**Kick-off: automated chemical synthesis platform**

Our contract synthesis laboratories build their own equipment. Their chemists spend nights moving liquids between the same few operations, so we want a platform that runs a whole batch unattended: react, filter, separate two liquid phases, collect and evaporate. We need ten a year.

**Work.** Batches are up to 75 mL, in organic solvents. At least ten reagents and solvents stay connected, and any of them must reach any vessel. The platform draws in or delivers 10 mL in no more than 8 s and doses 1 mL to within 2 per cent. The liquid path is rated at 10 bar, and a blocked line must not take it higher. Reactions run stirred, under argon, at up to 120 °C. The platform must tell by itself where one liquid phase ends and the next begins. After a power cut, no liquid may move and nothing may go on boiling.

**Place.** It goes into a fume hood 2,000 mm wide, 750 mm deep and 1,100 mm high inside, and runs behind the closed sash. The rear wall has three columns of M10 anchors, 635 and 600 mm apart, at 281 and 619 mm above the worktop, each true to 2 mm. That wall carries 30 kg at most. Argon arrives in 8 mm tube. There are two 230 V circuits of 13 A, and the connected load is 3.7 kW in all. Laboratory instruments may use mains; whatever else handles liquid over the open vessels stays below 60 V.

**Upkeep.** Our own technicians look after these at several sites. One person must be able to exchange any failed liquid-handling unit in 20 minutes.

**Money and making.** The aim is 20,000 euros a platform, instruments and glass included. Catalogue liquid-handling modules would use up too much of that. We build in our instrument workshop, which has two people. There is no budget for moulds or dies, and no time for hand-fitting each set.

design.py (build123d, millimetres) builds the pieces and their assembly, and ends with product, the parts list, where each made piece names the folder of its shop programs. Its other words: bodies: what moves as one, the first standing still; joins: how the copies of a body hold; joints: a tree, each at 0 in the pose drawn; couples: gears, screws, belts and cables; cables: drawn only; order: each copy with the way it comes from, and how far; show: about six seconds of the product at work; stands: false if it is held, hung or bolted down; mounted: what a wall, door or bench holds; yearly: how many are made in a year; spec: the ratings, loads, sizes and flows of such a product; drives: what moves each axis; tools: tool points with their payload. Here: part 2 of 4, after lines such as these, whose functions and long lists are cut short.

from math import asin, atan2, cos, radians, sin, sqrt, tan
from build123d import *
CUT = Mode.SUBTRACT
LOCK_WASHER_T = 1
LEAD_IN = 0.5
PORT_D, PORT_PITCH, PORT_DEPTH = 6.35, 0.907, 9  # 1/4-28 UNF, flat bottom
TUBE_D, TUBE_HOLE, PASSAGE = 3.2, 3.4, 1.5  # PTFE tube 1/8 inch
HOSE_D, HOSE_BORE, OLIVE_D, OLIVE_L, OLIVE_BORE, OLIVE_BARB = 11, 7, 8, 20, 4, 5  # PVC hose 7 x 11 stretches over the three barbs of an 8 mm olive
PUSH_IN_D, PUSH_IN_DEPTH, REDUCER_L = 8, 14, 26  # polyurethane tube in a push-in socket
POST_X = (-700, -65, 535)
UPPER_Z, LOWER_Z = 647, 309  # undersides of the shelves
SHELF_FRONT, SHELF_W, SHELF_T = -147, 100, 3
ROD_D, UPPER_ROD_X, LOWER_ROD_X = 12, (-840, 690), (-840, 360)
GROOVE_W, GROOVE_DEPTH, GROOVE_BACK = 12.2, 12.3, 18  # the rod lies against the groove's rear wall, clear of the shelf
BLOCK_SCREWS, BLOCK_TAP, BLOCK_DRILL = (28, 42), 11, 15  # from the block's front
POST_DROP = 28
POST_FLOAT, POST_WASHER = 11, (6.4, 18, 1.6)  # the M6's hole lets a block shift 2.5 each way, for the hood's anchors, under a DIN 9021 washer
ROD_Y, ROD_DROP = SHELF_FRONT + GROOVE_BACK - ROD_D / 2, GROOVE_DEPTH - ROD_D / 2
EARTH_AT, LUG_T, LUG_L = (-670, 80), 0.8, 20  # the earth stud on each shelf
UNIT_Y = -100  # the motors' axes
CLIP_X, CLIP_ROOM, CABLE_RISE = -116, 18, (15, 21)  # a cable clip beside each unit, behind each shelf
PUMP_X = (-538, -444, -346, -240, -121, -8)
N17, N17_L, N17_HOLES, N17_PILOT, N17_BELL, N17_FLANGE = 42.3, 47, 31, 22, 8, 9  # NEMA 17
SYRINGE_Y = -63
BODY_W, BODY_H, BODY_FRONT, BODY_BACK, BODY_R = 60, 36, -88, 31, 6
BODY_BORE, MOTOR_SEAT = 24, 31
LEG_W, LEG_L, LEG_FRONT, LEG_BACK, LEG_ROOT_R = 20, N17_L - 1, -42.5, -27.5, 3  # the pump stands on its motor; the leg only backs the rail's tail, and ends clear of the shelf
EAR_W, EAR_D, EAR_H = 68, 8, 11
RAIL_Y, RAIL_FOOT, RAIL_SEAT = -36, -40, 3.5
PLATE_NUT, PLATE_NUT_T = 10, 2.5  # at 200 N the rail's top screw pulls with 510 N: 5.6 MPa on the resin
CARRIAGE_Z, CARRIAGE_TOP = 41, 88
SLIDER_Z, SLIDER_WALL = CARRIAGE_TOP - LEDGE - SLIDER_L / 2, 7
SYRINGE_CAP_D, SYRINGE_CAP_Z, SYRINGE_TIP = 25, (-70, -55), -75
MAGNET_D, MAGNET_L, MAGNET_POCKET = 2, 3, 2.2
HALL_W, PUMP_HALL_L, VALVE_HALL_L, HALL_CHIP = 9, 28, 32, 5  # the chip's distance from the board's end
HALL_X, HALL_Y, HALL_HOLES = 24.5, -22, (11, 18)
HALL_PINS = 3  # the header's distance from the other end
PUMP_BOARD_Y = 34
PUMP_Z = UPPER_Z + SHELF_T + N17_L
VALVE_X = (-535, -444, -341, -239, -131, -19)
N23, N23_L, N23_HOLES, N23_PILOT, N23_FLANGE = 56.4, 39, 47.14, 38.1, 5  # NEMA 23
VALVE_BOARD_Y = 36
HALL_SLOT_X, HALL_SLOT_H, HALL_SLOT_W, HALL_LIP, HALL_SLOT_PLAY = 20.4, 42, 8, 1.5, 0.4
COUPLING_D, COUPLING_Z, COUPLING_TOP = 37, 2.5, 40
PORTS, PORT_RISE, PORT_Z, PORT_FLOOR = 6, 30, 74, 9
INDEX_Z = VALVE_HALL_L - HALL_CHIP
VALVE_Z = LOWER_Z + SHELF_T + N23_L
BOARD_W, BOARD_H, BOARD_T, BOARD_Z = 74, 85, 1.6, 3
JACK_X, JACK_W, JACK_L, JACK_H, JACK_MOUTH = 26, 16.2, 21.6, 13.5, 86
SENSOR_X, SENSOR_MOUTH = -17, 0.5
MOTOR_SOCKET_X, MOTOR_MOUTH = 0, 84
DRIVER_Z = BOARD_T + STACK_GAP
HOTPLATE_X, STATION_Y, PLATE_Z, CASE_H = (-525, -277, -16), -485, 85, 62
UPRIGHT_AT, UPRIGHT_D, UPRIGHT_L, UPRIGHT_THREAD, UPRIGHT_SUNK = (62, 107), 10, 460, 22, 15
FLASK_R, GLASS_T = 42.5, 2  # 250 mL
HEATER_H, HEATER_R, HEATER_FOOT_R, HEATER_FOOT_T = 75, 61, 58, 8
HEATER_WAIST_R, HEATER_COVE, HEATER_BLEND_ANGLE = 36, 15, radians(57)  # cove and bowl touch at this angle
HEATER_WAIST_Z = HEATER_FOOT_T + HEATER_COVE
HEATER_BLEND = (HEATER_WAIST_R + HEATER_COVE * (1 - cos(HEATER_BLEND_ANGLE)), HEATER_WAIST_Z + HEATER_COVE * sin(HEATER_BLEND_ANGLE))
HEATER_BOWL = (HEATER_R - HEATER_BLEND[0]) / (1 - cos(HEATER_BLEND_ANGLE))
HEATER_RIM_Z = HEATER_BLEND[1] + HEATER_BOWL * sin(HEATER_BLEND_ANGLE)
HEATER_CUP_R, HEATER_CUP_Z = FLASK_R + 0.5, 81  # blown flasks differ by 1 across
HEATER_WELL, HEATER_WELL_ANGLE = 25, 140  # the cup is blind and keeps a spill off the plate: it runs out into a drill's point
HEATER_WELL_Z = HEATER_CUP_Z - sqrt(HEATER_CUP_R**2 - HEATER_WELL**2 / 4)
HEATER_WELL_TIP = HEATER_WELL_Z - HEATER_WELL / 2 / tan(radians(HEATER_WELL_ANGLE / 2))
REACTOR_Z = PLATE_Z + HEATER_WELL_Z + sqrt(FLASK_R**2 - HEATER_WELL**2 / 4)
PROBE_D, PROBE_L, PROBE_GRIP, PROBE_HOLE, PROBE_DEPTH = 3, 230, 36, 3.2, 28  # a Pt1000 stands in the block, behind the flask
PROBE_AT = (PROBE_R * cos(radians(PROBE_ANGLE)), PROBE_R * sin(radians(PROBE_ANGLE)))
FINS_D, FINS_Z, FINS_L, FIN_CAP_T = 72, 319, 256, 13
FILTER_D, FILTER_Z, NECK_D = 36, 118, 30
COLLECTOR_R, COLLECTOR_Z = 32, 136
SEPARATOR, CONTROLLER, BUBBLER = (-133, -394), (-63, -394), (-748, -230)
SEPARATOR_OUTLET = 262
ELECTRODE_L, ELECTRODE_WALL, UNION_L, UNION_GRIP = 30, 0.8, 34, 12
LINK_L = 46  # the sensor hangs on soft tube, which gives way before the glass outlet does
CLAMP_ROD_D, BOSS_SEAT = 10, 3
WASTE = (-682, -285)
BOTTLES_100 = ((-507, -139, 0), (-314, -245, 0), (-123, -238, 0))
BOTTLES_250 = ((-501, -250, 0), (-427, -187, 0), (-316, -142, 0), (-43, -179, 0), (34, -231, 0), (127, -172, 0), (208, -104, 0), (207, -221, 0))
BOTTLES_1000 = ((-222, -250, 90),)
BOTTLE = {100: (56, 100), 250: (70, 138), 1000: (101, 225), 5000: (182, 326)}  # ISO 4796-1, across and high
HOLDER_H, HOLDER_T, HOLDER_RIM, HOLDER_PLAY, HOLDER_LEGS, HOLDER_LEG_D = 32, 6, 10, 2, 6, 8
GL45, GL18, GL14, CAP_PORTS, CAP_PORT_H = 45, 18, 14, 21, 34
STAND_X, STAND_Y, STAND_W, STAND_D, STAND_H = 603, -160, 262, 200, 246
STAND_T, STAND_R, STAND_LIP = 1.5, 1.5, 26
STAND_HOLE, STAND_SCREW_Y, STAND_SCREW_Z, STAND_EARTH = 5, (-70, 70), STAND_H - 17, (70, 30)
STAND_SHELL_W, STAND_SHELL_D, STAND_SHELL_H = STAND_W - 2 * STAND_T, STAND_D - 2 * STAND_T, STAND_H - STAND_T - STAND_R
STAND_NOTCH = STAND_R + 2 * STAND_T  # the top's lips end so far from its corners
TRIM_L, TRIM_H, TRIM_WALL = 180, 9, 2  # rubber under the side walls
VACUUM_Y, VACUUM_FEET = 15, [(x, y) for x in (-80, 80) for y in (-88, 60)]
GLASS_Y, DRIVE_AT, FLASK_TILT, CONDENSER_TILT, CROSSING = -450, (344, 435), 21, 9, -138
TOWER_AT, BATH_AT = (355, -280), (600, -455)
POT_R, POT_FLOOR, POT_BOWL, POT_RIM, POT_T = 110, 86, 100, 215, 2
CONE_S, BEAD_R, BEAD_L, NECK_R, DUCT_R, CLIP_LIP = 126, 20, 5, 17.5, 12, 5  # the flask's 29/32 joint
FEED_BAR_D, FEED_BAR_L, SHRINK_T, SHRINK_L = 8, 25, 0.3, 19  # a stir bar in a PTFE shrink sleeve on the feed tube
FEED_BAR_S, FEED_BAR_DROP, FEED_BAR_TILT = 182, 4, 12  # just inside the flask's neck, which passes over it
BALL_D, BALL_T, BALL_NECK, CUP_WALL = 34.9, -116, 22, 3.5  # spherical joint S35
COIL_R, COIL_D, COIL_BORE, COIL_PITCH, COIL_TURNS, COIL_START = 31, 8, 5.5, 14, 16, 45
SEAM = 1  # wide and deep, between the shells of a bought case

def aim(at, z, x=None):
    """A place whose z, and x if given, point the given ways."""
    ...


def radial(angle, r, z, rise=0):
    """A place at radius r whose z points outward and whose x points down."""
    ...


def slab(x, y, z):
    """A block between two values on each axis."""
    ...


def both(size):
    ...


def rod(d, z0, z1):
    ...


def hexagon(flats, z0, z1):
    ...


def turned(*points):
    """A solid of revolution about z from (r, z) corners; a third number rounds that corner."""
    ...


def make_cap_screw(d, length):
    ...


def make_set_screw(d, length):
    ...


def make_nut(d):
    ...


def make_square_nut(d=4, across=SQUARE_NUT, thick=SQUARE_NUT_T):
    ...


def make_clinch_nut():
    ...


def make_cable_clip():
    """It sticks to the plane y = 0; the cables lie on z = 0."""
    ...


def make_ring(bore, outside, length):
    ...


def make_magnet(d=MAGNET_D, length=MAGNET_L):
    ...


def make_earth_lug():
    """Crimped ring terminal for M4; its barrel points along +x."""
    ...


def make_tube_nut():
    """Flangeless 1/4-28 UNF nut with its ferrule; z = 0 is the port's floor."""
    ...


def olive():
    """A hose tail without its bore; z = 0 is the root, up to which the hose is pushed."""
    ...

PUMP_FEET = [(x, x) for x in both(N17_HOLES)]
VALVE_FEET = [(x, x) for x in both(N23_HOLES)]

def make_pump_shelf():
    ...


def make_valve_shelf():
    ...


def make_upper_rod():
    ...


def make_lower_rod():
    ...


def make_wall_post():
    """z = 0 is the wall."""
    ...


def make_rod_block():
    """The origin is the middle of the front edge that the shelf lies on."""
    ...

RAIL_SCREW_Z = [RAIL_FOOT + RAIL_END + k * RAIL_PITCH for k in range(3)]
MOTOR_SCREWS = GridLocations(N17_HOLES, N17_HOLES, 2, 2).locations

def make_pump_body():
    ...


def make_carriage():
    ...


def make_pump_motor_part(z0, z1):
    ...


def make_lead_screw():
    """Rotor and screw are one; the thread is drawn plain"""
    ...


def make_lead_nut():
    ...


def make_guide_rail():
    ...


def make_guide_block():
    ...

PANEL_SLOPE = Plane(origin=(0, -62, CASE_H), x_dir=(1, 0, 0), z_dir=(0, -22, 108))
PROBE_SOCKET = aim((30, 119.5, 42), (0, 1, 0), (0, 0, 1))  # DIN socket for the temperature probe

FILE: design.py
def make_hotplate_case():
    with BuildPart() as case:
        for z, w, d in ((5, 154, 284), (24, 160, 290), (CASE_H, 146, 286)):
            with BuildSketch(Plane.XY.offset(z)), Locations((0, -25)):
                RectangleRounded(w, d, 12)
        loft(ruled=True)
        split(bisect_by=PANEL_SLOPE, keep=Keep.BOTTOM)
        with BuildSketch(Plane.XY.offset(24 - SEAM)), Locations((0, -25)):
            Rectangle(170, 300)
            RectangleRounded(160 - 2 * SEAM, 290 - 2 * SEAM, 12, mode=CUT)
        extrude(amount=SEAM, mode=CUT)
        add(PROBE_SOCKET * make_probe_plug(), mode=CUT)
        add([Pos(x, y) * rod(18, 0, 5) for x in both(120) for y in (-145, 95)])
        add(rod(112, CASE_H, 66))
        add([rod(72, 51.8, 60.2), rod(8.06, 20, 52), Pos(*UPRIGHT_AT) * rod(UPRIGHT_D, CASE_H - UPRIGHT_SUNK - 3, CASE_H)], mode=CUT)
    return case.part


def make_hotplate_panel():
    with BuildPart() as panel:
        with BuildSketch(PANEL_SLOPE), Locations((0, -54)):
            RectangleRounded(138, 98, 6)
        extrude(amount=1)
        with BuildSketch(PANEL_SLOPE.offset(1)), Locations((-59, -20), (-59, -40)):
            Circle(4.5)
        extrude(amount=0.6)
        # the seam round the display's window
        with BuildSketch(PANEL_SLOPE.offset(1)), Locations((0, -36)):
            RectangleRounded(76, 36, 3)
            RectangleRounded(76 - 2 * SEAM, 36 - 2 * SEAM, 2, mode=CUT)
        extrude(amount=-0.4, mode=CUT)
    return panel.part


def make_probe():
    """z = 0 is the tip."""
    with BuildPart() as probe:
        add([rod(PROBE_D, 0, PROBE_L), rod(9, PROBE_L, PROBE_L + PROBE_GRIP)])
    return probe.part


def make_probe_plug():
    with BuildPart() as plug:
        add([rod(12, -10, 0), slab((5, 7), both(2), (-10, 0)), turned((0, 0), (8, 0), (8, 16), (3, 26), (0, 26))])
    return plug.part


def make_knob(d, height):
    with BuildPart() as knob:
        add(turned((0, 0), (d / 2, 0), (d / 2 - 1, height, 2), (0, height)))
    return knob.part


def make_heat_shield():
    with BuildPart() as shield:
        add(turned((0, 66), (62, 66), (67, 75), (0, 75)))
    return shield.part


def make_heating_plate():
    with BuildPart() as plate:
        add(turned((0, 75), (67.5, 75), (67.5, PLATE_Z, 3), (0, PLATE_Z)))
    return plate.part


def make_stirrer_rotor():
    with BuildPart() as rotor:
        add([rod(8, 20.1, 52), rod(70, 52, 60)])
    return rotor.part


def make_stir_bar():
    with BuildPart() as bar:
        add(Rot(0, 90, 0) * rod(8, -10, 10))
        fillet(bar.edges().filter_by(GeomType.CIRCLE), 3.9)
    return bar.part


def make_upright():
    """M10 at the foot, for the hotplate's socket."""
    with BuildPart() as upright:
        add(rod(UPRIGHT_D, 0, UPRIGHT_L))
        chamfer(upright.edges().filter_by(GeomType.CIRCLE), 1)
    return upright.part


BOSS_JAW, BOSS_END = 17, 27


def make_bosshead():
    """One rod lies along x under the middle, the other along y above it."""
    with BuildPart() as boss:
        add(turned((0, -BOSS_END), (7, -BOSS_END), (13, 2 - BOSS_JAW - 6), (13, BOSS_JAW + 4), (7, BOSS_END), (0, BOSS_END)))
        add([slab(both(30), (-15, 6.5), (-BOSS_JAW, -BOSS_SEAT)), slab((-15, 6.5), both(30), (BOSS_SEAT, BOSS_JAW))], mode=CUT)
        add([rod(6, BOSS_JAW, BOSS_END), rod(6, -BOSS_END, -BOSS_JAW)], mode=CUT)
    return boss.part


def make_thumb_screw():
    """z = 0 is the tip."""
    with BuildPart() as screw:
        add([rod(6, 0, 30), rod(10, 30, 40), Pos(0, 0, 36) * Rot(0, 90, 0) * rod(5, -15, 15)])
    return screw.part


def make_clamp(opening, length, flat=False):
    """Two fingers round z, and a stem along +x. Fingers, lining and wing screw are drawn closed and as one"""
    r = opening / 2
    with BuildPart() as clamp:
        with BuildSketch(Plane.XY.offset(-7)):
            Rectangle(opening + 8, opening + 10) if flat else Circle(r + 5)
            Polygon((0, -r - 4), (r + 30, -9), (r + 48, -7), (r + 48, 7), (r + 30, 9), (0, r + 4), align=None)
            Rectangle(opening + 10, opening, mode=CUT) if flat else Circle(r, mode=CUT)
            Polygon((0.5 * r, -0.75 * r), (r + 26, -3), (r + 26, 3), (0.5 * r, 0.75 * r), align=None, mode=CUT)
            Polygon((0, 0), (-2 * r, -3 * r), (-2 * r, 3 * r), align=None, mode=CUT)
        extrude(amount=14)
        add(Rot(0, 90, 0) * rod(CLAMP_ROD_D, r + 46, length))
        with Locations(aim((r + 20, 0, 0), (0, -1, 0), (1, 0, 0))):
            add([rod(5, 0, 0.4 * r + 22), slab(both(22), both(3), (0.4 * r + 20, 0.4 * r + 29))])
            add(rod(5, -0.4 * r - 14, 0))
    return clamp.part


# ======== Glass


def make_heating_block():
    """Takes a 250 mL round flask; z = 0 stands on the plate."""
    with BuildPart() as block:
        with BuildSketch(Plane.XZ):
            with BuildLine():
                Polyline((HEATER_WAIST_R + HEATER_COVE, HEATER_FOOT_T), (HEATER_FOOT_R - 1, HEATER_FOOT_T), (HEATER_FOOT_R, HEATER_FOOT_T - 1), (HEATER_FOOT_R, 1), (HEATER_FOOT_R - 1, 0), (0, 0),
                         (0, HEATER_H), (HEATER_R - 1, HEATER_H), (HEATER_R, HEATER_H - 1), (HEATER_R, HEATER_RIM_Z))
                RadiusArc((HEATER_R, HEATER_RIM_Z), HEATER_BLEND, HEATER_BOWL)
                RadiusArc(HEATER_BLEND, (HEATER_WAIST_R, HEATER_WAIST_Z), -HEATER_COVE)
                RadiusArc((HEATER_WAIST_R, HEATER_WAIST_Z), (HEATER_WAIST_R + HEATER_COVE, HEATER_FOOT_T), -HEATER_COVE)
            make_face()
        revolve(axis=Axis.Z)
        with Locations((0, 0, HEATER_CUP_Z)):
            Sphere(HEATER_CUP_R, mode=CUT)
        add(turned((0, HEATER_WELL_TIP), (HEATER_WELL / 2, HEATER_WELL_Z), (HEATER_WELL / 2 - 1, HEATER_H), (0, HEATER_H)), mode=CUT)
        with Locations((*PROBE_AT, HEATER_H)):
            Hole(PROBE_HOLE / 2, PROBE_DEPTH)
    return block.part


# Side necks, each a place at its mouth
REACTOR_ARM = Pos(24, 0, 0) * Rot(0, 18, 0) * Pos(0, 0, 134)
FILTER_ARM = Pos(4, 0, 80) * Rot(0, 15, 0) * Pos(0, 0, 122)
FILTER_VENT = Rot(0, 0, 150) * Pos(4, 0, 100) * Rot(0, 35, 0) * Pos(0, 0, 62)
FILTER_OUTLET = radial(200, 24, -10)  # the end of its 1/4-28 UNF stem
COLLECTOR_ARM = Rot(0, 0, 125) * Pos(16, 0, 0) * Rot(0, 15, 0) * Pos(0, 0, 146)
FRIT_Z, REACTOR_NECK = 12, 102
# An adapter is drawn as one with its socket; the two rims of their joint stand as one bead
RIM_D, RIM_L, FORK_T = 24, 7, 2
REACTOR_JOINT = REACTOR_ARM * Pos(0, 0, -54)
CONDENSER_TOP = FINS_Z + FINS_L + FIN_CAP_T - REACTOR_Z - REACTOR_NECK
CONDENSER_JOINT = Pos(0, 0, CONDENSER_TOP + 55)
CONDENSER_TAIL = CONDENSER_JOINT * Pos(0, 0, 10) * Rot(0, -35, 0) * Pos(0, 0, 12)


def blown(outside, inside):
    """Glass: the solids outside, less the rooms inside."""
    with BuildPart() as glass:
        for solid in outside:
            add(solid)
        for room in inside:
            add(room, mode=CUT)
    return glass.part


def make_reactor_flask():
    """Two necks: a 29/32 socket, and a GL18 adapter."""
    return blown([Solid.make_sphere(FLASK_R), rod(33, 30, REACTOR_NECK), REACTOR_ARM * rod(GL18, -112, 0), REACTOR_JOINT * rod(RIM_D, *both(RIM_L))],
                 [Solid.make_sphere(FLASK_R - GLASS_T), turned((0, 25), (13, 25), (13, REACTOR_NECK - 32), (14.6, REACTOR_NECK), (0, REACTOR_NECK)), REACTOR_ARM * rod(13, -116, 0)])


def make_condenser_tube():
    """z = 0 is the top of its 29/32 cone; the gas adapter on top has a hose tail."""
    low, high = FINS_Z - FIN_CAP_T - REACTOR_Z - REACTOR_NECK, CONDENSER_TOP
    return blown([turned((0, -32), (13, -32), (14.6, 0), (12, 4), (12, low - 12), (30, low), (14, low), (14, high), (17, high + 4), (17, high + 36), (GL18 / 2, high + 46), (GL18 / 2, high + 72, 7), (0, high + 72)),
                  CONDENSER_JOINT * rod(RIM_D, *both(RIM_L)), CONDENSER_TAIL * rod(OLIVE_D, -12, 0), CONDENSER_TAIL * olive()],
                 [rod(20, -32, high + 36), rod(13, high, high + 67), CONDENSER_TAIL * rod(OLIVE_BORE, -12, OLIVE_L)])


def make_fork_clip():
    """Two forks squeeze the rims of a small ground joint round z; the screw through the handles, along +x, locks them."""
    with BuildPart() as clip:
        for z in (-RIM_L / 2 - FORK_T, RIM_L / 2):
            with BuildSketch(Plane.XY.offset(z)):
                Circle(14)
                Polygon((4, -13), (26, -5), (50, -5), (50, 5), (26, 5), (4, 13), align=None)
                with Locations((-10, 0)):
                    SlotCenterToCenter(20, GL18 + 1, mode=CUT)
            extrude(amount=FORK_T)
        add([slab((24, 29), both(8), both(RIM_L)), Pos(45, 0) * rod(3, -RIM_L / 2, 19), Pos(45, 0) * rod(8, 19, 22)])
    return clip.part


def make_condenser_fins():
    with BuildPart() as fins:
        with BuildSketch():
            Circle(FINS_D / 2)
            with PolarLocations(FINS_D / 2, 36):
                Rectangle(14, 2.6, mode=CUT)
            Circle(14, mode=CUT)
        extrude(amount=FINS_L)
    return fins.part


def make_screw_cap(thread, d, height, hole=TUBE_HOLE):
    """A bored or blind cap; z = 0 lies on the glass."""
    with BuildPart() as cap:
        add(turned((thread / 2, 10 - height), (d / 2, 10 - height), (d / 2, 10, 4), (hole / 2, 10), (hole / 2, 0), (thread / 2, 0)))
        with PolarLocations(d / 2 + 1, 12):
            add(rod(3, 12 - height, 5), mode=CUT)
    return cap.part


def make_hose_cap(thread, d, height):
    with BuildPart() as cap:
        add([make_screw_cap(thread, d, height, 0), Pos(0, 0, 10) * olive()])
        add(rod(OLIVE_BORE, 0, 10 + OLIVE_L), mode=CUT)
    return cap.part


def make_filter():
    """A 29/32 top joint, two side arms, and a 1/4-28 UNF outlet under the frit."""
    r = FILTER_D / 2
    return blown([turned((0, -15), (5, -15), (5, -3), (r, 8, 6), (r, 161), (0, 161)), FILTER_ARM * rod(GL18, -112, 0), FILTER_VENT * rod(GL14, -56, 0), FILTER_OUTLET * rod(PORT_D, -24, 0)],
                 [turned((0, -12), (1.5, -12), (1.5, -2), (r - GLASS_T, 9), (r - GLASS_T, 120), (13, 129), (14.6, 161), (0, 161)), FILTER_ARM * rod(13, -120, 0), FILTER_VENT * rod(9, -60, 0),
                  FILTER_OUTLET * rod(2, -24, 0)])


def make_frit():
    with BuildPart() as frit:
        add(rod(FILTER_D - 2 * GLASS_T, FRIT_Z - 3, FRIT_Z))
    return frit.part


def make_collecting_flask():
    return blown([Solid.make_sphere(COLLECTOR_R), rod(NECK_D, 22, 104), COLLECTOR_ARM * rod(GL18, -128, 0)],
                 [Solid.make_sphere(COLLECTOR_R - GLASS_T), rod(24, 15, 104), COLLECTOR_ARM * rod(13, -134, 0)])


SEPARATOR_TOP = 260
SEPARATOR_VENT = radial(90, 58, 165, 45)  # lets the air out and in as the pump fills and drains it


def make_separator():
    """z = 0 is the end of its 1/4-28 UNF outlet."""
    return blown([turned((0, 0), (PORT_D / 2, 0), (PORT_D / 2, 14), (40, 172, 42), (NECK_D / 2, 204), (NECK_D / 2, 237), (GL18 / 2, 239), (GL18 / 2, SEPARATOR_TOP), (0, SEPARATOR_TOP)), SEPARATOR_VENT * rod(10, -36, 0)],
                 [turned((0, 0), (PASSAGE / 2, 0), (PASSAGE / 2, 16), (38, 171.5, 40), (12.5, 203), (12.5, 234), (6.5, 237), (6.5, SEPARATOR_TOP), (0, SEPARATOR_TOP)), SEPARATOR_VENT * rod(6, -40, 0)])


def make_electrode():
    return make_ring(TUBE_D - 2 * ELECTRODE_WALL, TUBE_D, ELECTRODE_L)


def make_link():
    return make_ring(PASSAGE, TUBE_D, LINK_L)


def make_union(top):
    """A straight union with its lower nut; z = 0 is the upper end, whose bore is top."""
    with BuildPart() as union:
        add([rod(11, -UNION_L + 8, 0), hexagon(8, -UNION_L, 8 - UNION_L)])
        add([rod(top, -UNION_GRIP, 0), rod(TUBE_D, -UNION_L, UNION_GRIP - UNION_L), rod(PASSAGE, -UNION_L, 0)], mode=CUT)
    return union.part


def make_sensor_controller():
    with BuildPart() as case:
        add(slab(both(30), both(NECK_D), (-26, 68)))
        fillet(case.edges().filter_by(Axis.Y), 3)
        add(slab(both(11), both(12), (68, 100)))
    return case.part


BUBBLER_TOP, TAP_X, TAP_TOP, OIL_Z, DIP_D, DIP_END = 90, -38, 128, -46, 8, -126
BUBBLER_VENT = radial(90, 34, 30, 30)  # the argon's way out, above the oil
TAP_ARM, CROSS_END = 50, -50
TAP_INLET = aim((TAP_X, 0, 110), (-0.8, 0, 0.6), (0, -1, 0)) * Pos(0, 0, TAP_ARM)  # the roots of its two olives
CROSS_OUTLET = aim((CROSS_END, 0, BUBBLER_TOP), (-1, 0, 0), (0, 0, -1))


def make_bubbler():
    """z = 0 is where the clamp holds it. Argon comes through the tap into the cross tube; what is not drawn off goes down the dip tube and up through 80 mm of oil."""
    cross, tap = Pos(0, 0, BUBBLER_TOP) * Rot(0, 90, 0), Pos(TAP_X, 0)
    with BuildPart() as bubbler:
        add(blown([turned((0, -142), (FILTER_D / 2, -142, 12), (FILTER_D / 2, 58, 10), (6, 64), (6, BUBBLER_TOP), (0, BUBBLER_TOP)), cross * rod(13, CROSS_END, 70), cross * rod(GL18, 70, 92), tap * rod(17, 72, TAP_TOP),
                   TAP_INLET * rod(OLIVE_D, -TAP_ARM, 0), TAP_INLET * olive(), CROSS_OUTLET * olive(), BUBBLER_VENT * rod(8, -22, 0)],
                  [turned((DIP_D / 2, DIP_END), (0, DIP_END), (0, -140), (16, -140, 10), (16, 56, 8), (DIP_D / 2, 62)), BUBBLER_VENT * rod(5, -24, 0)]))
        add([cross * rod(9, CROSS_END + GLASS_T, 92), CROSS_OUTLET * rod(OLIVE_BORE, -GLASS_T, OLIVE_L), rod(5, DIP_END, BUBBLER_TOP)], mode=CUT)
        add([tap * rod(4, BUBBLER_TOP, TAP_TOP), tap * rod(9, 102, TAP_TOP), TAP_INLET * rod(OLIVE_BORE, -TAP_ARM, OLIVE_L)], mode=CUT)
    return bubbler.part


def make_bubbler_tap():
    """Drawn open: screwed down, its nose shuts the seat over the cross tube."""
    with BuildPart() as tap:
        add([make_knob(28, 38), rod(9, -8, 0), rod(6, -22, -8)])
    return tap.part


def make_bubbler_oil():
    with BuildPart() as oil:
        add(turned((0, -140), (15.95, -140, 10), (15.95, OIL_Z), (DIP_D / 2 + 0.05, OIL_Z), (DIP_D / 2 + 0.05, DIP_END - 0.05), (0, DIP_END - 0.05)))
    return oil.part


def make_bottle(size):
    """ISO 4796-1, with a GL45 neck."""
    r, high = BOTTLE[size][0] / 2, BOTTLE[size][1]
    shoulder = high - 30 - (r - 19) * 1.5
    return blown([turned((0, 0), (r, 0, 7), (r, shoulder, r / 2), (19, high - 30), (19, high - 20), (GL45 / 2, high - 20), (GL45 / 2, high), (0, high))],
                 [turned((0, 4), (r - 2.5, 4, 5), (r - 2.5, shoulder - 1, r / 2 - 2.5), (16.5, high - 31), (16.5, high), (0, high))])


def make_bottle_holder(size):
    """A loose collar on legs: it widens a bottle's stand, and keeps its neighbours off."""
    bore = BOTTLE[size][0] + HOLDER_PLAY
    with BuildPart() as holder:
        with BuildSketch(Plane.XY.offset(HOLDER_H)):
            Circle(bore / 2 + HOLDER_RIM)
            Circle(bore / 2, mode=CUT)
        extrude(amount=-HOLDER_T)
        chamfer(holder.faces().sort_by(Axis.Z)[-1].edges(), LEAD_IN)
        with BuildSketch(), PolarLocations((bore + HOLDER_RIM) / 2, HOLDER_LEGS):
            Circle(HOLDER_LEG_D / 2)
        extrude(amount=HOLDER_H - HOLDER_T)
    return holder.part


def make_small_holder():
    return make_bottle_holder(100)


def make_reagent_holder():
    return make_bottle_holder(250)


WASTE_HOLES = [at.position for at in PolarLocations(11, len(VALVE_X))]
DRAIN_HOLE = (-11.7, -6.7, 0)  # for the relief valves' common drain


def make_bottle_cap(waste=False):
    """GL45; z = 0 lies on the bottle. The waste cap has seven holes and a vent, the others two GL14 ports."""
    with BuildPart() as cap:
        add(turned((GL45 / 2, -20), (27, -20), (27, 5, 2), (0, 5), (0, 0), (GL45 / 2, 0)))
        with PolarLocations(28, 24):
            add(rod(4, -17, 2), mode=CUT)
        holes = [*WASTE_HOLES, DRAIN_HOLE, (0, 0, 0)] if waste else [(x, 0, 0) for x in both(CAP_PORTS)]
        with Locations(*holes):
            if not waste:
                add(turned((0, 5), (7, 5), (7, 9), (9.5, 9), (9.5, CAP_PORT_H, 2), (0, CAP_PORT_H)))
            add(rod(TUBE_HOLE, 0, CAP_PORT_H), mode=CUT)
    return cap.part


def make_waste():
    r = BOTTLE[5000][0] / 2 - 2.6
    with BuildPart() as liquid:
        add(turned((0, 4), (r, 4, 5.2), (r, 140), (0, 140)))
    return liquid.part


MANIFOLD_OUTLETS = [aim((x, -17, -40), (0, 0, -1)) for x in both(24)]
MANIFOLD_END = aim((-30, -17, 0), (-1, 0, 0))


def make_gas_manifold():
    """Clips on the lower rod, which runs along x; two push-in outlets hang from it, the left one with a hose stem. Its clip is drawn as a bore"""
    with BuildPart() as manifold:
        add(slab(both(60), (-26, 9), both(20)))
        add(Rot(0, 90, 0) * rod(ROD_D, -30, 30), mode=CUT)
        add([*[at * rod(HOSE_D, -30, 0) for at in MANIFOLD_OUTLETS], MANIFOLD_OUTLETS[0] * olive()])
        add([MANIFOLD_END * rod(PUSH_IN_D, -PUSH_IN_DEPTH, 0), MANIFOLD_END * rod(OLIVE_BORE, -46, 0), MANIFOLD_OUTLETS[0] * rod(OLIVE_BORE, -40, OLIVE_L)], mode=CUT)
    return manifold.part


# ======== Evaporator and bath

FLASK_AXIS = aim((DRIVE_AT[0], GLASS_Y, DRIVE_AT[1]), (cos(radians(FLASK_TILT)), 0, -sin(radians(FLASK_TILT))), (0, 1, 0))
CONDENSER_AXIS = aim((FLASK_AXIS * Pos(0, 0, CROSSING)).position, (-sin(radians(CONDENSER_TILT)), 0, cos(radians(CONDENSER_TILT))), (0, 1, 0))
CONSOLE_FACE = Plane(origin=(0, -8, 129), x_dir=(1, 0, 0), z_dir=(0, -105, 60))
VACUUM_PORT = CONDENSER_AXIS * Pos(0, 0, 384) * aim((0, 0, 0), (0.3, -0.8, -0.5)) * Pos(0, 0, 33)
COOLANT_X, COOLANT_AT = 56, ((10, -4), (12, -60))
COOLANT_PORTS = [CONDENSER_AXIS * aim((COOLANT_X, y, t), (1, 0, 0)) for y, t in COOLANT_AT]
STRIP_X, STRIP_W = 8, 34  # the lift stop's scale runs down the front of tower and column
TILT_KNOB = aim((409, -364, 469), (6, 0, -1))
VENT_PORT = FLASK_AXIS * Pos(0, 0, -224) * Rot(90, 0, 0) * Pos(0, 0, 30)
FEED_PORT = FLASK_AXIS * Pos(0, 0, -308) * Rot(180, 0, 0)
FEED_MAGNET = FLASK_AXIS * Pos(0, -FEED_BAR_DROP, FEED_BAR_S) * Rot(FEED_BAR_TILT, 0, 0)
RECEIVER_OUTLET = CONDENSER_AXIS * Pos(0, 0, -302) * Rot(180, 0, 0)
BALL_CLAMP = CONDENSER_AXIS * Pos(0, 0, BALL_T) * Rot(0, 0, -30)
TRAP_AT, TRAP_Z = (218, -300), 300
TRAP = Pos(*TRAP_AT, TRAP_Z)
TRAP_PORTS = [radial(angle, 44, 68) for angle in (180, 100, 62)]  # spare, inlet, outlet


def make_evaporator_base():
    x, y = TOWER_AT
    with BuildPart() as base:
        with BuildSketch() as outline:
            Polygon((x - 101, y + 85), (x - 101, y - 126), (x - 60, y - 126), (x - 60, y - 330), (x + 70, y - 330), (x + 70, y + 85), align=None)
            fillet(outline.vertices().group_by(Axis.X)[0], 18)
        extrude(amount=24)
        add(slab((x - 97, x - 66), (y - 112, y + 70), (24, 46)))
        fillet(base.edges().group_by(Axis.Z)[-1], 12)
    return base.part


def make_evaporator_column():
    with BuildPart() as column:
        with BuildSketch(Plane.XY.offset(24)):
            RectangleRounded(112, 112, 6)
            with Locations((STRIP_X, -56)):
                Rectangle(STRIP_W, 4, mode=CUT)
        extrude(amount=370)
        add(slab(both(96), both(96), (30, 388)), mode=CUT)
    return column.part


def make_evaporator_tower():
    with BuildPart() as tower:
        with BuildSketch(Plane.XY.offset(165)):
            RectangleRounded(124, 124, 10)
        extrude(amount=383)
        fillet(tower.edges().group_by(Axis.Z)[-1], 8)
        with BuildSketch(Plane.XY.offset(165)):
            RectangleRounded(112.2, 112.2, 6)
        extrude(amount=375, mode=CUT)
        add(Pos(STRIP_X, -62) * slab(both(STRIP_W), (0, 3), (165, 175)), mode=CUT)
        add([Pos(STRIP_X + x, -62) * slab(both(SEAM), (0, SEAM), (175, 236)) for x in both(STRIP_W - SEAM)], mode=CUT)
        with BuildSketch(Plane.XY.offset(341)):
            Rectangle(126, 126)
            RectangleRounded(124 - 2 * SEAM, 124 - 2 * SEAM, 10, mode=CUT)
        extrude(amount=SEAM, mode=CUT)
    return tower.part


def make_evaporator_drive():
    """The blue head: a barrel round the vapour tube, and the cheeks that hold it to the tower."""
    with BuildPart() as drive:
        with BuildSketch(Plane.XZ.offset(-TOWER_AT[1] + 62)) as cheek:
            Polygon((262, 508), (292, 519), (410, 475), (393, 373), (345, 365), (254, 388), (292, 420), (300, 470), align=None)
            fillet(cheek.vertices(), 6)
        extrude(amount=56)
        add(FLASK_AXIS * turned((0, 0), (54, 0, 4), (52, 50), (45, 72, 10), (0, 72)))
        add(FLASK_AXIS * slab((0, 70), both(96), (4, 62)))
        add([FLASK_AXIS * rod(24.1, -1, 73), FLASK_AXIS * rod(60.2, 19.9, 40.1)], mode=CUT)
        # the shaft lock's slide on the barrel, and the screw in the lower cheek
        add(FLASK_AXIS * Rot(0, 0, 205) * slab((48, 55), both(16), (20, 25)))
        with Locations(aim((332, TOWER_AT[1] - 118, 378), (0, 1, 0))):
            add([make_ring(10, 13, 4), hexagon(5, 0, 3)], mode=CUT)
    return drive.part


def make_union_nut():
    with BuildPart() as nut:
        add(turned((24, -46), (38, -46, 4), (44, -30), (44, 0), (24, 0)))
        with PolarLocations(46, 8):
            add(rod(9, -34, -6), mode=CUT)
    return nut.part


def make_spin_hub():
    """The driven hub with its clamping nut, round the vapour tube, which ends in a 29/32 cone."""
    with BuildPart() as hub:
        add(turned((9, -60), (12, -60), (12, 20), (30, 20), (30, 40), (12, 40), (12, 73), (33, 73, 3), (33, 92), (27, 114, 3),
                   (DUCT_R, 114), (DUCT_R, CONE_S - CLIP_LIP), (14.6, CONE_S - CLIP_LIP), (14.6, CONE_S), (13, CONE_S + 32), (9, CONE_S + 32)))
        with PolarLocations(0, 12):
            add(slab((24, 32), both(3), (90, 110)))  # the nut's grip ribs
    return hub.part


def make_evaporating_flask():
    return blown([turned((0, CONE_S), (BEAD_R, CONE_S, 1.5), (BEAD_R, CONE_S + BEAD_L, 1), (NECK_R, CONE_S + BEAD_L), (NECK_R, 174), (62, 207, 44), (8, 319, 6), (0, 320))],
                 [turned((0, CONE_S), (14.6, CONE_S), (13, CONE_S + 32), (15, 174), (59.5, 207.4, 42), (6.5, 317, 4), (0, 318))])


def make_flask_clip():
    """It springs on from +y; one lip hooks behind the vapour tube's cone, the other behind the flask's bead."""
    rear, front = CONE_S - CLIP_LIP, CONE_S + BEAD_L
    with BuildPart() as clip:
        add(turned((0, rear - CLIP_LIP), (28, rear - CLIP_LIP, 2), (28, front + CLIP_LIP, 2), (0, front + CLIP_LIP)))
        for r, barb, s in ((DUCT_R, 0.4, (rear - CLIP_LIP, rear)), (BEAD_R + 4, 0, (rear, front)), (NECK_R, 0.4, (front, front + CLIP_LIP))):
            add([rod(2 * r, *s), slab(both(2 * (r - barb)), (-30, 0), s)], mode=CUT)
        add([Rot(0, 0, angle) * slab((0, 30), both(20), (rear + 2, front - 2)) for angle in (10, 90, 170)], mode=CUT)
    return clip.part


def make_feed_magnet():
    """The bar lies on the feed tube, which runs along z, and the sleeve binds the two. Bar and sleeve are drawn as one"""
    rise = (FEED_BAR_D + TUBE_D) / 2
    with BuildPart() as magnet:
        add(Pos(0, rise) * rod(FEED_BAR_D, *both(FEED_BAR_L)))
        fillet(magnet.edges().filter_by(GeomType.CIRCLE), FEED_BAR_D / 2 - 0.1)
        with BuildSketch():
            Circle(TUBE_D / 2 + SHRINK_T)
            with Locations((0, rise)):
                Circle(FEED_BAR_D / 2 + SHRINK_T)
            make_hull()
        extrude(amount=SHRINK_L / 2, both=True)
        add(rod(TUBE_D, *both(SHRINK_L)), mode=CUT)
    return magnet.part


def make_joint_clip(bore, d, length):
    with BuildPart() as clip:
        add(turned((bore / 2, 0), (d / 2, 0, 2), (d / 2, length, 2), (bore / 2, length)))
        with Locations(*[Rot(0, 0, angle) for angle in (0, 120, 240)]):
            add(slab((-d, 0), both(0.5 * bore), (0.3 * length, 0.7 * length)), mode=CUT)
    return clip.part


def make_evaporator_condenser():
    return blown([CONDENSER_AXIS * Pos(0, 0, BALL_T) * Solid.make_sphere(BALL_D / 2),
                  CONDENSER_AXIS * turned((0, BALL_T), (BALL_NECK / 2, BALL_T), (BALL_NECK / 2, -96), (40, -50, 50), (40, 298, 26), (17, 306), (17, 358), (10, 366), (10, 395, 8), (0, 395)),
                  FLASK_AXIS * turned((0, -308), (GL18 / 2, -308), (GL18 / 2, -250), (12, -248), (12, -205), (33, -160), (37, -100), (24, -50), (24, 0), (0, 0)),
                  VACUUM_PORT * rod(GL14, -28, 0), VENT_PORT * rod(GL14, -26, 0), *[at * rod(GL14, -28, 0) for at in COOLANT_PORTS]],
                 [CONDENSER_AXIS * turned((0, BALL_T - BALL_D), (8, BALL_T - BALL_D), (8, -95), (37.5, -49, 47), (37.5, 295.5, 23), (14, 303.5), (14, 357), (7.5, 365), (7.5, 392, 5), (0, 392)),
                  FLASK_AXIS * turned((0, -308), (6.5, -308), (6.5, -250), (9.5, -246), (9.5, -204), (30.5, -159), (34.5, -100), (21, -50), (21, -6), (12.05, -6), (12.05, 0), (0, 0)),
                  VACUUM_PORT * rod(9, -33, 0), VENT_PORT * rod(9, -30, 0), *[at * rod(COIL_D, -32, 0) for at in COOLANT_PORTS]])


def make_cooling_coil():
    """One closed tube, fused into both coolant ports: in at the upper one, up the helix, and straight down inside it to the lower one."""
    (y_in, t_in), (y_out, t_out) = COOLANT_AT
    top, down, bend = COIL_START + COIL_PITCH * COIL_TURNS, 17, 7
    with BuildPart() as coil:
        with BuildLine() as way:
            helix = Helix(COIL_PITCH, top - COIL_START, COIL_R, center=(0, 0, COIL_START))
            riser = FilletPolyline((COOLANT_X, y_in, t_in), (24, y_in, t_in), (24, y_in, t_in + 12), radius=bend)
            Spline(riser @ 1, (27, -14, COIL_START - 16), helix @ 0, tangents=(riser % 1, helix % 0))
            faller = FilletPolyline((down, y_out, top - 12), (down, y_out, t_out), (COOLANT_X, y_out, t_out), radius=bend)
            Spline(helix @ 1, (19, 20, top + 5), faller @ 0, tangents=(helix % 1, faller % 0))
        with BuildSketch(Plane.YZ.offset(COOLANT_X)), Locations((y_in, t_in)):
            Circle(COIL_D / 2)
            Circle(COIL_BORE / 2, mode=CUT)
        sweep(path=way.wire())
    return coil.part


def make_condenser_stay():
    """The strap round the condenser, on a rod that stands on the drive."""
    with BuildPart() as stay:
        add([rod(85, 175, 202), slab((20, 61), (-24, -8), (175, 202)), Pos(55, -16) * rod(10, 10, 175), slab((53, 61), (-62, -8), (4, 16))])
        add(Rot(0, 0, 165) * slab((41, 46), both(6), (173, 204)))  # the strap's buckle
        add([rod(80, 175, 202), CONDENSER_AXIS.inverse() * make_evaporator_drive()], mode=CUT)
    return stay.part

def make_receiver():
    """With the S35 cup above and a 1/4-28 UNF drain below."""
    ball, joint = Pos(0, 0, -232), Pos(0, 0, BALL_T)
    return blown([ball * Solid.make_sphere(47), turned((0, -215), (42, -211), (15, -150), (BALL_NECK / 2, -140), (BALL_NECK / 2, BALL_T), (0, BALL_T)), joint * Solid.make_sphere(BALL_D / 2 + CUP_WALL),
                  rod(12, -290, -270), rod(PORT_D, -302, -290)],
                 [ball * Solid.make_sphere(45), turned((0, -215), (39.8, -211.5), (12.5, -150), (8.5, -140), (8.5, BALL_T), (0, BALL_T)), joint * Solid.make_sphere(BALL_D / 2), joint * rod(2 * BALL_D, 0, BALL_D),
                  rod(PASSAGE, -302, -270)])


def make_ball_clamp():
    """z = 0 is the ball's centre. One fork lies on the ball and the other under the cup; the screw between the handles locks them."""
    with BuildPart() as clamp:
        for r, z in ((BALL_D / 2, (11, 15)), (BALL_D / 2 + CUP_WALL, (-19, -15))):
            with BuildSketch(Plane.XY.offset(z[0])):
                Circle(21)
                Polygon((-15, -14), (-7, -58), (7, -58), (15, -14), align=None)
                with Locations((0, 15)):
                    SlotCenterToCenter(30, BALL_NECK + 1, rotation=90, mode=CUT)
            fork = extrude(amount=z[1] - z[0], mode=Mode.PRIVATE)
            add(fork - Solid.make_sphere(r) - Rot(-90, 0, 0) * rod(2 * r, 0, 30))
        add([slab(both(16), (-35, -28), (-15, 11)), Pos(0, -48) * rod(5, -15, 11), Pos(0, -48) * rod(14, -4, 2)])
    return clamp.part


def make_vacuum_trap():
    return blown([turned((0, 0), (30, 0, 8), (30, 90, 12), (0, 90)), *[at * rod(GL14, -18, 0) for at in TRAP_PORTS]],
                 [turned((0, 3), (27.5, 3, 6), (27.5, 87, 10), (0, 87)), *[at * rod(9, -22, 0) for at in TRAP_PORTS]])


def make_trap_holder():
    with BuildPart() as holder:
        add([rod(66, 20, 56), slab((0, TOWER_AT[0] - 62 - TRAP_AT[0]), both(20), (26, 50))])
        add(rod(60, 20, 56), mode=CUT)
    return holder.part


def make_console():
    """y = 0 is the rear face."""
    with BuildPart() as console:
        with BuildSketch(Plane.YZ):
            Polygon((0, 0), (0, 129), (-8, 129), (-68, 24), (-68, 0), align=None)
        extrude(amount=88, both=True)
        fillet(console.edges().filter_by(lambda e: abs(e.center().X) > 87 and e.center().Z > 1 and e.center().Y < -1), 3.5)
    return console.part


def make_display(width, height):
    with BuildPart() as display:
        with BuildSketch():
            RectangleRounded(width, height, 2)
        extrude(amount=1)
    return display.part


BATH_WALL = ((24, 138, 128), (192, 143, 147), (200, 151, 153), (207, 151, 153))  # height, radius and nose


def bath_outline(r, nose):
    with BuildSketch() as outline:
        with BuildLine():
            ThreePointArc((-r, 0), (0, r), (r, 0))
            FilletPolyline((r, 0), (r, -0.3 * r), (0.72 * r, -nose), (-0.72 * r, -nose), (-r, -0.3 * r), (-r, 0), radius=0.2 * r)
        make_face()
    return outline.sketch


def make_bath_case():
    with BuildPart() as case:
        loft([Pos(0, 0, z) * bath_outline(r, nose) for z, r, nose in BATH_WALL], ruled=True)
        add(rod(2 * POT_R + 14, 60, 207), mode=CUT)
        add([slab(both(186), (-160, -124), (24, 142)), slab((-150, -118), (-110, -80), (45, 150))], mode=CUT)
        # the front panel lies in a shallow step
        with BuildSketch(Plane.XY.offset(24)):
            with Locations((0, -130)):
                Rectangle(236, 60)
        step = extrude(amount=133, mode=Mode.PRIVATE)
        add(step - loft([Pos(0, 0, z) * bath_outline(r - 2, nose - 2) for z, r, nose in BATH_WALL[:2]], mode=Mode.PRIVATE), mode=CUT)
    return case.part


def make_bath_pot():
    with BuildPart() as pot:
        extrude(Pos(0, 0, 207) * bath_outline(148, 150), amount=8)
        chamfer(pot.edges().group_by(Axis.Z)[-1], 3)
        add(turned((0, POT_FLOOR - POT_T), (POT_R + POT_T, POT_FLOOR - POT_T, POT_BOWL + POT_T), (POT_R + POT_T, 207), (0, 207)))
        add(turned((0, POT_FLOOR), (POT_R, POT_FLOOR, POT_BOWL), (POT_R, POT_RIM - 4), (POT_R + 4, POT_RIM), (0, POT_RIM)), mode=CUT)
    return pot.part


def make_bath_base():
    with BuildPart() as base:
        extrude(bath_outline(140, 155), amount=24)
    return base.part


# ======== Vacuum pump on its stand

GAUGE_FACE = Pos(-14, -84, 186) * Rot(0, -4, 0) * Rot(72, 0, 0)


STAND_JOINT = [(y, STAND_SCREW_Z) for y in STAND_SCREW_Y]
STAND_FEET = [(x, VACUUM_Y + y) for x, y in VACUUM_FEET]
STAND_BACK = STAND_D / 2 - STAND_NOTCH


def stand_holes(spots):
    return [aim((0, y, z), (1, 0, 0)) * rod(STAND_HOLE, *both(STAND_W)) for y, z in spots]


def make_stand_shell():
    """Front and sides; the origin is the middle of the footprint."""
    x, front, back = (STAND_SHELL_W - STAND_T) / 2, (STAND_T - STAND_SHELL_D) / 2, STAND_BACK
    with BuildPart() as shell:
        with BuildSketch(Plane.XY.offset(TRIM_WALL)):
            with BuildLine():
                FilletPolyline((-x, back), (-x, front), (x, front), (x, back), radius=STAND_R + STAND_T / 2)
            trace(line_width=STAND_T)
        extrude(amount=STAND_SHELL_H - TRIM_WALL, dir=(0, 0, 1))
        add(stand_holes([*STAND_JOINT, STAND_EARTH]), mode=CUT)
    return shell.part


def make_stand_top():
    """A tray with four lips: those at front and rear carry the pump from wall to wall."""
    z = STAND_H - STAND_T / 2
    with BuildPart() as top:
        for plane, width, length in ((Plane.XZ, STAND_W, STAND_D), (Plane.YZ, STAND_D, STAND_W)):
            x = (width - STAND_T) / 2
            with BuildSketch(plane):
                with BuildLine():
                    FilletPolyline((-x, STAND_H - STAND_LIP), (-x, z), (x, z), (x, STAND_H - STAND_LIP), radius=STAND_R + STAND_T / 2)
                trace(line_width=STAND_T)
            extrude(amount=length / 2 - STAND_NOTCH, both=True)
        add(stand_holes(STAND_JOINT), mode=CUT)
        with Locations(*[(x, y, STAND_H) for x, y in STAND_FEET]):
            Hole(STAND_HOLE / 2, STAND_T)
    return top.part


def make_edge_trim():
    with BuildPart() as trim:
        add(slab(both(STAND_T + 2 * TRIM_WALL), both(TRIM_L), (0, TRIM_H)))
        add(slab(both(STAND_T), both(TRIM_L), (TRIM_WALL, TRIM_H)), mode=CUT)
    return trim.part


def make_vacuum_pump():
    """z = 0 is the top of the stand."""
    with BuildPart() as pump:
        for x, z, width, height, front, depth in ((0, 51, 196, 66, -108, 188), (-13, 124, 158, 108, -96, 166)):
            with BuildSketch(Plane.XZ.offset(-front)), Locations((x, z)):
                RectangleRounded(width, height, 8)
            extrude(amount=-depth)
        add([Pos(*at) * make_ring(4, 26, 18) for at in VACUUM_FEET])
        # the front cover's screws, and the seam over the base
        with Locations(*[aim((x, -96, 161), (0, 1, 0)) for x in (-83, 57)]):
            add([make_ring(7, 9, 3), hexagon(3, 0, 2)], mode=CUT)
        add(slab(both(196), (-108, SEAM - 108), (74, 74 + SEAM)), mode=CUT)
    return pump.part


def make_vacuum_motor():
    with BuildPart() as motor:
        with BuildSketch(Plane.YZ.offset(66)), Locations((-30, 134)):
            Circle(48)
            with PolarLocations(48, 24):
                Rectangle(10, 4, mode=CUT)
        extrude(amount=42)
    return motor.part


def make_vacuum_head():
    with BuildPart() as head:
        add(slab((-132, -98), (-90, 40), (30, 150)))
        fillet(head.edges().filter_by(Axis.X), 25)
    return head.part


def make_vacuum_controller():
    with BuildPart() as controller:
        with BuildSketch(GAUGE_FACE), Locations((0, 64)):
            RectangleRounded(138, 124, 14)
        extrude(amount=-52)
        fillet(controller.faces().sort_by(Axis.Y)[0].edges(), 5)
        # the display's bezel and the key pad
        for at, width, height in (((-6, 84), 92, 64), ((52, 81), 19, 56)):
            with BuildSketch(GAUGE_FACE), Locations(at):
                RectangleRounded(width, height, 5)
                RectangleRounded(width - 2 * SEAM, height - 2 * SEAM, 4, mode=CUT)
            extrude(amount=-SEAM, mode=CUT)
        add(slab((-44, 16), (-60, -20), (178, 200)))
        add(slab(both(400), both(400), (100, 178)), mode=CUT)
    return controller.part


# ======== Places

X, Y, Z = Vector(1, 0, 0), Vector(0, 1, 0), Vector(0, 0, 1)
FLIP = Rot(180, 0, 0)
PUMPS = [Pos(x, UNIT_Y, PUMP_Z) for x in PUMP_X]
VALVES = [Pos(x, UNIT_Y, VALVE_Z) for x in VALVE_X]
BOARDS = [unit * aim((0, face, BOARD_Z), Y, -X) for units, face in ((PUMPS, PUMP_BOARD_Y), (VALVES, VALVE_BOARD_Y)) for unit in units]
BLOCKS = [Pos(x, SHELF_FRONT, z) for xs, z in ((POST_X, UPPER_Z), (POST_X[:2], LOWER_Z)) for x in xs]
HOTPLATES = [Pos(x, STATION_Y, 0) for x in HOTPLATE_X]
JACK = Pos(JACK_X, JACK_MOUTH, BOARD_T)
SENSOR_PORT = Pos(SENSOR_X, SENSOR_MOUTH, BOARD_T) * Rot(0, 0, 180)
MOTOR_PORT = Pos(MOTOR_SOCKET_X, MOTOR_MOUTH, DRIVER_Z + BOARD_T)
PUMP_HALL = Pos(HALL_X, HALL_Y, BODY_H)
VALVE_HALL = aim((HALL_SLOT_X, 0, VALVE_HALL_L + 0.1), X, -Y)
HALL_PLUGS = [pump * PUMP_HALL * Pos(0, PUMP_HALL_L - HALL_PINS, BOARD_T) for pump in PUMPS] + [valve * VALVE_HALL * Pos(0, VALVE_HALL_L - HALL_PINS, BOARD_T) * Rot(0, 0, 180) for valve in VALVES]
SYRINGE_PORT = Pos(0, SYRINGE_Y, SYRINGE_TIP + PORT_DEPTH) * FLIP
RELIEFS = [pump * SYRINGE_PORT for pump in PUMPS]
REACTOR = HOTPLATES[0] * Pos(0, 0, REACTOR_Z)
FILTER = HOTPLATES[1] * Pos(0, 0, FILTER_Z)
COLLECTOR = HOTPLATES[2] * Pos(0, 0, COLLECTOR_Z)
FUNNEL = Pos(*SEPARATOR, SEPARATOR_OUTLET)
UNION_PITCH = UNION_L + ELECTRODE_L - 2 * UNION_GRIP
FUNNEL_UNION = FUNNEL * Pos(0, 0, UNION_GRIP)
LINK = FUNNEL_UNION * Pos(0, 0, UNION_GRIP - UNION_L - LINK_L)
UNIONS = [LINK * Pos(0, 0, UNION_GRIP - k * UNION_PITCH) for k in range(3)]
PROBE = HOTPLATES[0] * Pos(*PROBE_AT, PLATE_Z + HEATER_H - PROBE_DEPTH)
DRAIN_UNIONS = [outlet * FLIP * Pos(0, 0, UNION_GRIP) for outlet in (FILTER * FILTER_OUTLET, RECEIVER_OUTLET)]
BOTTLE_TOPS = [Pos(x, y, BOTTLE[size][1]) * Rot(0, 0, turn) for size, bottles in ((100, BOTTLES_100), (250, BOTTLES_250), (1000, BOTTLES_1000)) for x, y, turn in bottles]
WASTE_TOP = Pos(*WASTE, BOTTLE[5000][1])
UPPER_ROD_Z, LOWER_ROD_Z = UPPER_Z - ROD_DROP, LOWER_Z - ROD_DROP
MANIFOLD = Pos(-800, ROD_Y, LOWER_ROD_Z)
STAND = Pos(STAND_X, STAND_Y, 0)
VACUUM = STAND * Pos(0, VACUUM_Y, STAND_H)
CABLE_Z = [z + rise for z, rise in zip((UPPER_Z, LOWER_Z), CABLE_RISE)]
CLIPS = [Pos(x + CLIP_X, SHELF_FRONT + SHELF_W, z - 2.6) for xs, z in zip((PUMP_X, VALVE_X), CABLE_Z) for x in xs]
MAGNETS = [radial(k * 360 / PORTS, COUPLING_D / 2 - MAGNET_L, INDEX_Z) for k in range(PORTS)]
STAND_BOLTS = [STAND * aim((side * STAND_W / 2, y, STAND_SCREW_Z), side * X, Z) for side in (-1, 1) for y in STAND_SCREW_Y]
# Earth lugs, each with the thickness of the metal under it
LUGS = [*[(aim((EARTH_AT[0], SHELF_FRONT + EARTH_AT[1], z + SHELF_T), Z, -X), SHELF_T) for z in (UPPER_Z, LOWER_Z)], (STAND * aim((STAND_T - STAND_SHELL_W / 2, *STAND_EARTH), X, Y), STAND_T)]
CONSOLES = [Pos(344, -610, 0), Pos(BATH_AT[0], -610, 0)]


def each(units, *places):
    return [unit * place for unit in units for place in places]


def bosshead(at, along, toward, first_d, second_d):
    """A bosshead on the rod through at; the second rod crosses on the side toward. Gives its place, its two thumb screws and a point on the second rod."""
    place = aim(at + toward * (BOSS_SEAT + first_d / 2), toward, along)
    return place, [place * FLIP * Pos(0, 0, BOSS_SEAT + first_d), place * Pos(0, 0, BOSS_SEAT + second_d)], (place * Pos(0, 0, BOSS_SEAT + second_d / 2)).position


def on_upright(station, held, z, side):
    """The clamp whose jaws lie round held, and its bosshead on that station's upright."""
    jaws, upright = Vector(*held, z), Vector(HOTPLATE_X[station] + UPRIGHT_AT[0], STATION_Y + UPRIGHT_AT[1], z)
    span = upright - jaws
    angle = atan2(span.Y, span.X) + side * asin((2 * BOSS_SEAT + (UPRIGHT_D + CLAMP_ROD_D) / 2) / span.length)
    stem = Vector(cos(angle), sin(angle), 0)
    return aim(jaws, Z, stem), bosshead(upright, -Z, Z.cross(stem) * side, UPRIGHT_D, CLAMP_ROD_D)


CONDENSER_CLAMP, CONDENSER_BOSS = on_upright(0, (HOTPLATE_X[0], STATION_Y), 436, -1)
FILTER_CLAMP, FILTER_BOSS = on_upright(1, (HOTPLATE_X[1], STATION_Y), 178, -1)
COLLECTOR_CLAMP, COLLECTOR_BOSS = on_upright(2, (HOTPLATE_X[2], STATION_Y), 214, -1)
CONTROLLER_CLAMP, CONTROLLER_BOSS = on_upright(2, CONTROLLER, 328, -1)
SEPARATOR_CLAMP, SEPARATOR_BOSS = on_upright(2, SEPARATOR, 491, 1)
BUBBLER_BOSS = bosshead(Vector(BUBBLER[0], ROD_Y, UPPER_ROD_Z), X, -Z, ROD_D, CLAMP_ROD_D)
BUBBLER_AT = Pos(*BUBBLER, BUBBLER_BOSS[2].Z)
ARM_X, ARM_DROOP, ARM_TAIL, ARM_REACH, MAGNET_LEAN, MAGNET_REACH = 603, radians(16), 30, 375, radians(48), 165
ARM, ARM_UP = Vector(0, -cos(ARM_DROOP), -sin(ARM_DROOP)), Vector(0, -sin(ARM_DROOP), cos(ARM_DROOP))
ARM_BOSS = bosshead(Vector(ARM_X, ROD_Y, UPPER_ROD_Z), X, ARM_UP, ROD_D, ROD_D)
MAGNET_STEM = X * cos(MAGNET_LEAN) + ARM_UP * sin(MAGNET_LEAN)
MAGNET_BOSS = bosshead(ARM_BOSS[2] + ARM * ARM_REACH, -ARM, X * sin(MAGNET_LEAN) - ARM_UP * cos(MAGNET_LEAN), ROD_D, CLAMP_ROD_D)
MAGNET_CLAMP = aim(MAGNET_BOSS[2] - MAGNET_STEM * MAGNET_REACH, ARM, MAGNET_STEM)
BOSSES = [CONDENSER_BOSS, FILTER_BOSS, COLLECTOR_BOSS, CONTROLLER_BOSS, SEPARATOR_BOSS, BUBBLER_BOSS, ARM_BOSS, MAGNET_BOSS]
GL18_CAPS = [REACTOR * REACTOR_ARM, FILTER * FILTER_ARM, COLLECTOR * COLLECTOR_ARM, FUNNEL * Pos(0, 0, SEPARATOR_TOP)]
BUBBLER_OUTLET = BUBBLER_AT * aim((92, 0, BUBBLER_TOP), X)
BUBBLER_OLIVES = each([BUBBLER_AT], TAP_INLET, CROSS_OUTLET)
REDUCER = aim((-754, -205, 768), (-0.6, -0.2, 0.8))
AIR_CONDENSER_AT = REACTOR * Pos(0, 0, REACTOR_NECK)
FORK_CLIPS = [REACTOR * REACTOR_JOINT, AIR_CONDENSER_AT * CONDENSER_JOINT]
STIR_BARS = [REACTOR * Pos(0, 0, 4.6 + GLASS_T - FLASK_R), FILTER * Pos(0, 0, FRIT_Z + 4.05), COLLECTOR * Pos(0, 0, 4.8 + GLASS_T - COLLECTOR_R)]

if __name__ == "__main__":
    m2x8, m3x10, m3x12, m3x25, m3x35, m3x45 = (make_cap_screw(*size) for size in ((2, 8), (3, 10), (3, 12), (3, 25), (3, 35), (3, 45)))
    m4x12, m5x16, m5x60, m6x65 = (make_cap_screw(*size) for size in ((4, 12), (5, 16), (5, 60), (6, 65)))
    m4_grub, m5_grub, square_nut = make_set_screw(4, 8), make_set_screw(5, 6), make_square_nut()
    m3_nut, m4_nut, m5_nut, m10_nut = (make_nut(d) for d in (3, 4, 5, 10))
    magnet, tube_nut, gl18_cap = make_magnet(), make_tube_nut(), make_screw_cap(GL18, 24, 30)
    neck_clamp, console = make_clamp(NECK_D, 235), make_console()

    def copies(piece, places):
        return [piece.moved(place) for place in places]

    assembly = Compound(children=[
        *copies(make_wall_post(), each(BLOCKS, aim((0, -SHELF_FRONT, -POST_DROP), -Y))),  # Wall post
        *copies(make_rod_block(), BLOCKS),  # Rod block
        *copies(make_ring(*POST_WASHER), each(BLOCKS, aim((0, 0, -POST_DROP), -Y))),  # Post washer
        *copies(m6x65, each(BLOCKS, aim((0, -POST_WASHER[2], -POST_DROP), -Y))),  # Post screw
        *copies(m5_grub, each(BLOCKS, aim((0, GROOVE_BACK - ROD_D - 6, -ROD_DROP), -Y))),  # Rod set screw
        aim((UPPER_ROD_X[0], ROD_Y, UPPER_ROD_Z), X) * make_upper_rod(),  # Upper rod-1
        aim((LOWER_ROD_X[0], ROD_Y, LOWER_ROD_Z), X) * make_lower_rod(),  # Lower rod-1
        Pos(0, SHELF_FRONT, UPPER_Z) * make_pump_shelf(),  # Pump shelf-1
        Pos(0, SHELF_FRONT, LOWER_Z) * make_valve_shelf(),  # Valve shelf-1
        *copies(m4x12, each(BLOCKS, *[Pos(0, y, SHELF_T) for y in BLOCK_SCREWS])),  # Shelf screw, thread lock
        *copies(make_clinch_nut(), each(VALVES, *[Pos(*at, -N23_L - SHELF_T) * FLIP for at in VALVE_FEET])),  # Valve shelf nut
        *copies(m3x45, each(PUMPS, *[Pos(*at, -N17_L - SHELF_T) * FLIP for at in PUMP_FEET])),  # Pump foot screw, thread lock
        *copies(m5x60, each(VALVES, *[Pos(*at, EAR_H) for at in VALVE_FEET])),  # Valve foot screw, thread lock
        *copies(make_cable_clip(), CLIPS),  # Cable clip
        *copies(m4x12, [at * Pos(0, 0, -metal) * FLIP for at, metal in LUGS]),  # Earth stud
        *copies(make_earth_lug(), [at for at, _ in LUGS]),  # Earth lug
        *copies(make_ring(4.3, 8, LOCK_WASHER_T), [at * Pos(0, 0, LUG_T) for at, _ in LUGS]),  # Earth lock washer
        *copies(m4_nut, [at * Pos(0, 0, LUG_T + LOCK_WASHER_T) for at, _ in LUGS]),  # Earth nut
        # Pumps
        *copies(make_pump_body(), PUMPS),  # Pump body
        *copies(make_pump_motor_part(-N17_FLANGE, 0), PUMPS),  # Pump motor flange
        *copies(make_pump_motor_part(N17_BELL - N17_L, -N17_FLANGE), PUMPS),  # Pump motor stator
        *copies(make_pump_motor_part(-N17_L, N17_BELL - N17_L), PUMPS),  # Pump motor end bell
        *copies(make_lead_screw(), PUMPS),  # Pump motor rotor with lead screw
        *copies(make_lead_nut(), each(PUMPS, Pos(0, 0, CARRIAGE_Z))),  # Lead nut
        *copies(m3x35, each(PUMPS, *[at * Pos(0, 0, MOTOR_SEAT) for at in MOTOR_SCREWS])),  # Pump motor screw
        *copies(make_guide_rail(), each(PUMPS, Pos(0, RAIL_Y, RAIL_FOOT))),  # Guide rail
        *copies(make_guide_block(), each(PUMPS, Pos(0, RAIL_Y, SLIDER_Z))),  # Guide block
        *copies(m3x10, each(PUMPS, *[aim((0, RAIL_Y + RAIL_SEAT, z), Y) for z in RAIL_SCREW_Z])),  # Rail screw, thread lock
        *copies(make_square_nut(3, PLATE_NUT, PLATE_NUT_T), each(PUMPS, *[aim((0, LEG_FRONT, z), Y, X) for z in RAIL_SCREW_Z])),  # Rail nut
        *copies(make_carriage(), PUMPS),  # Carriage
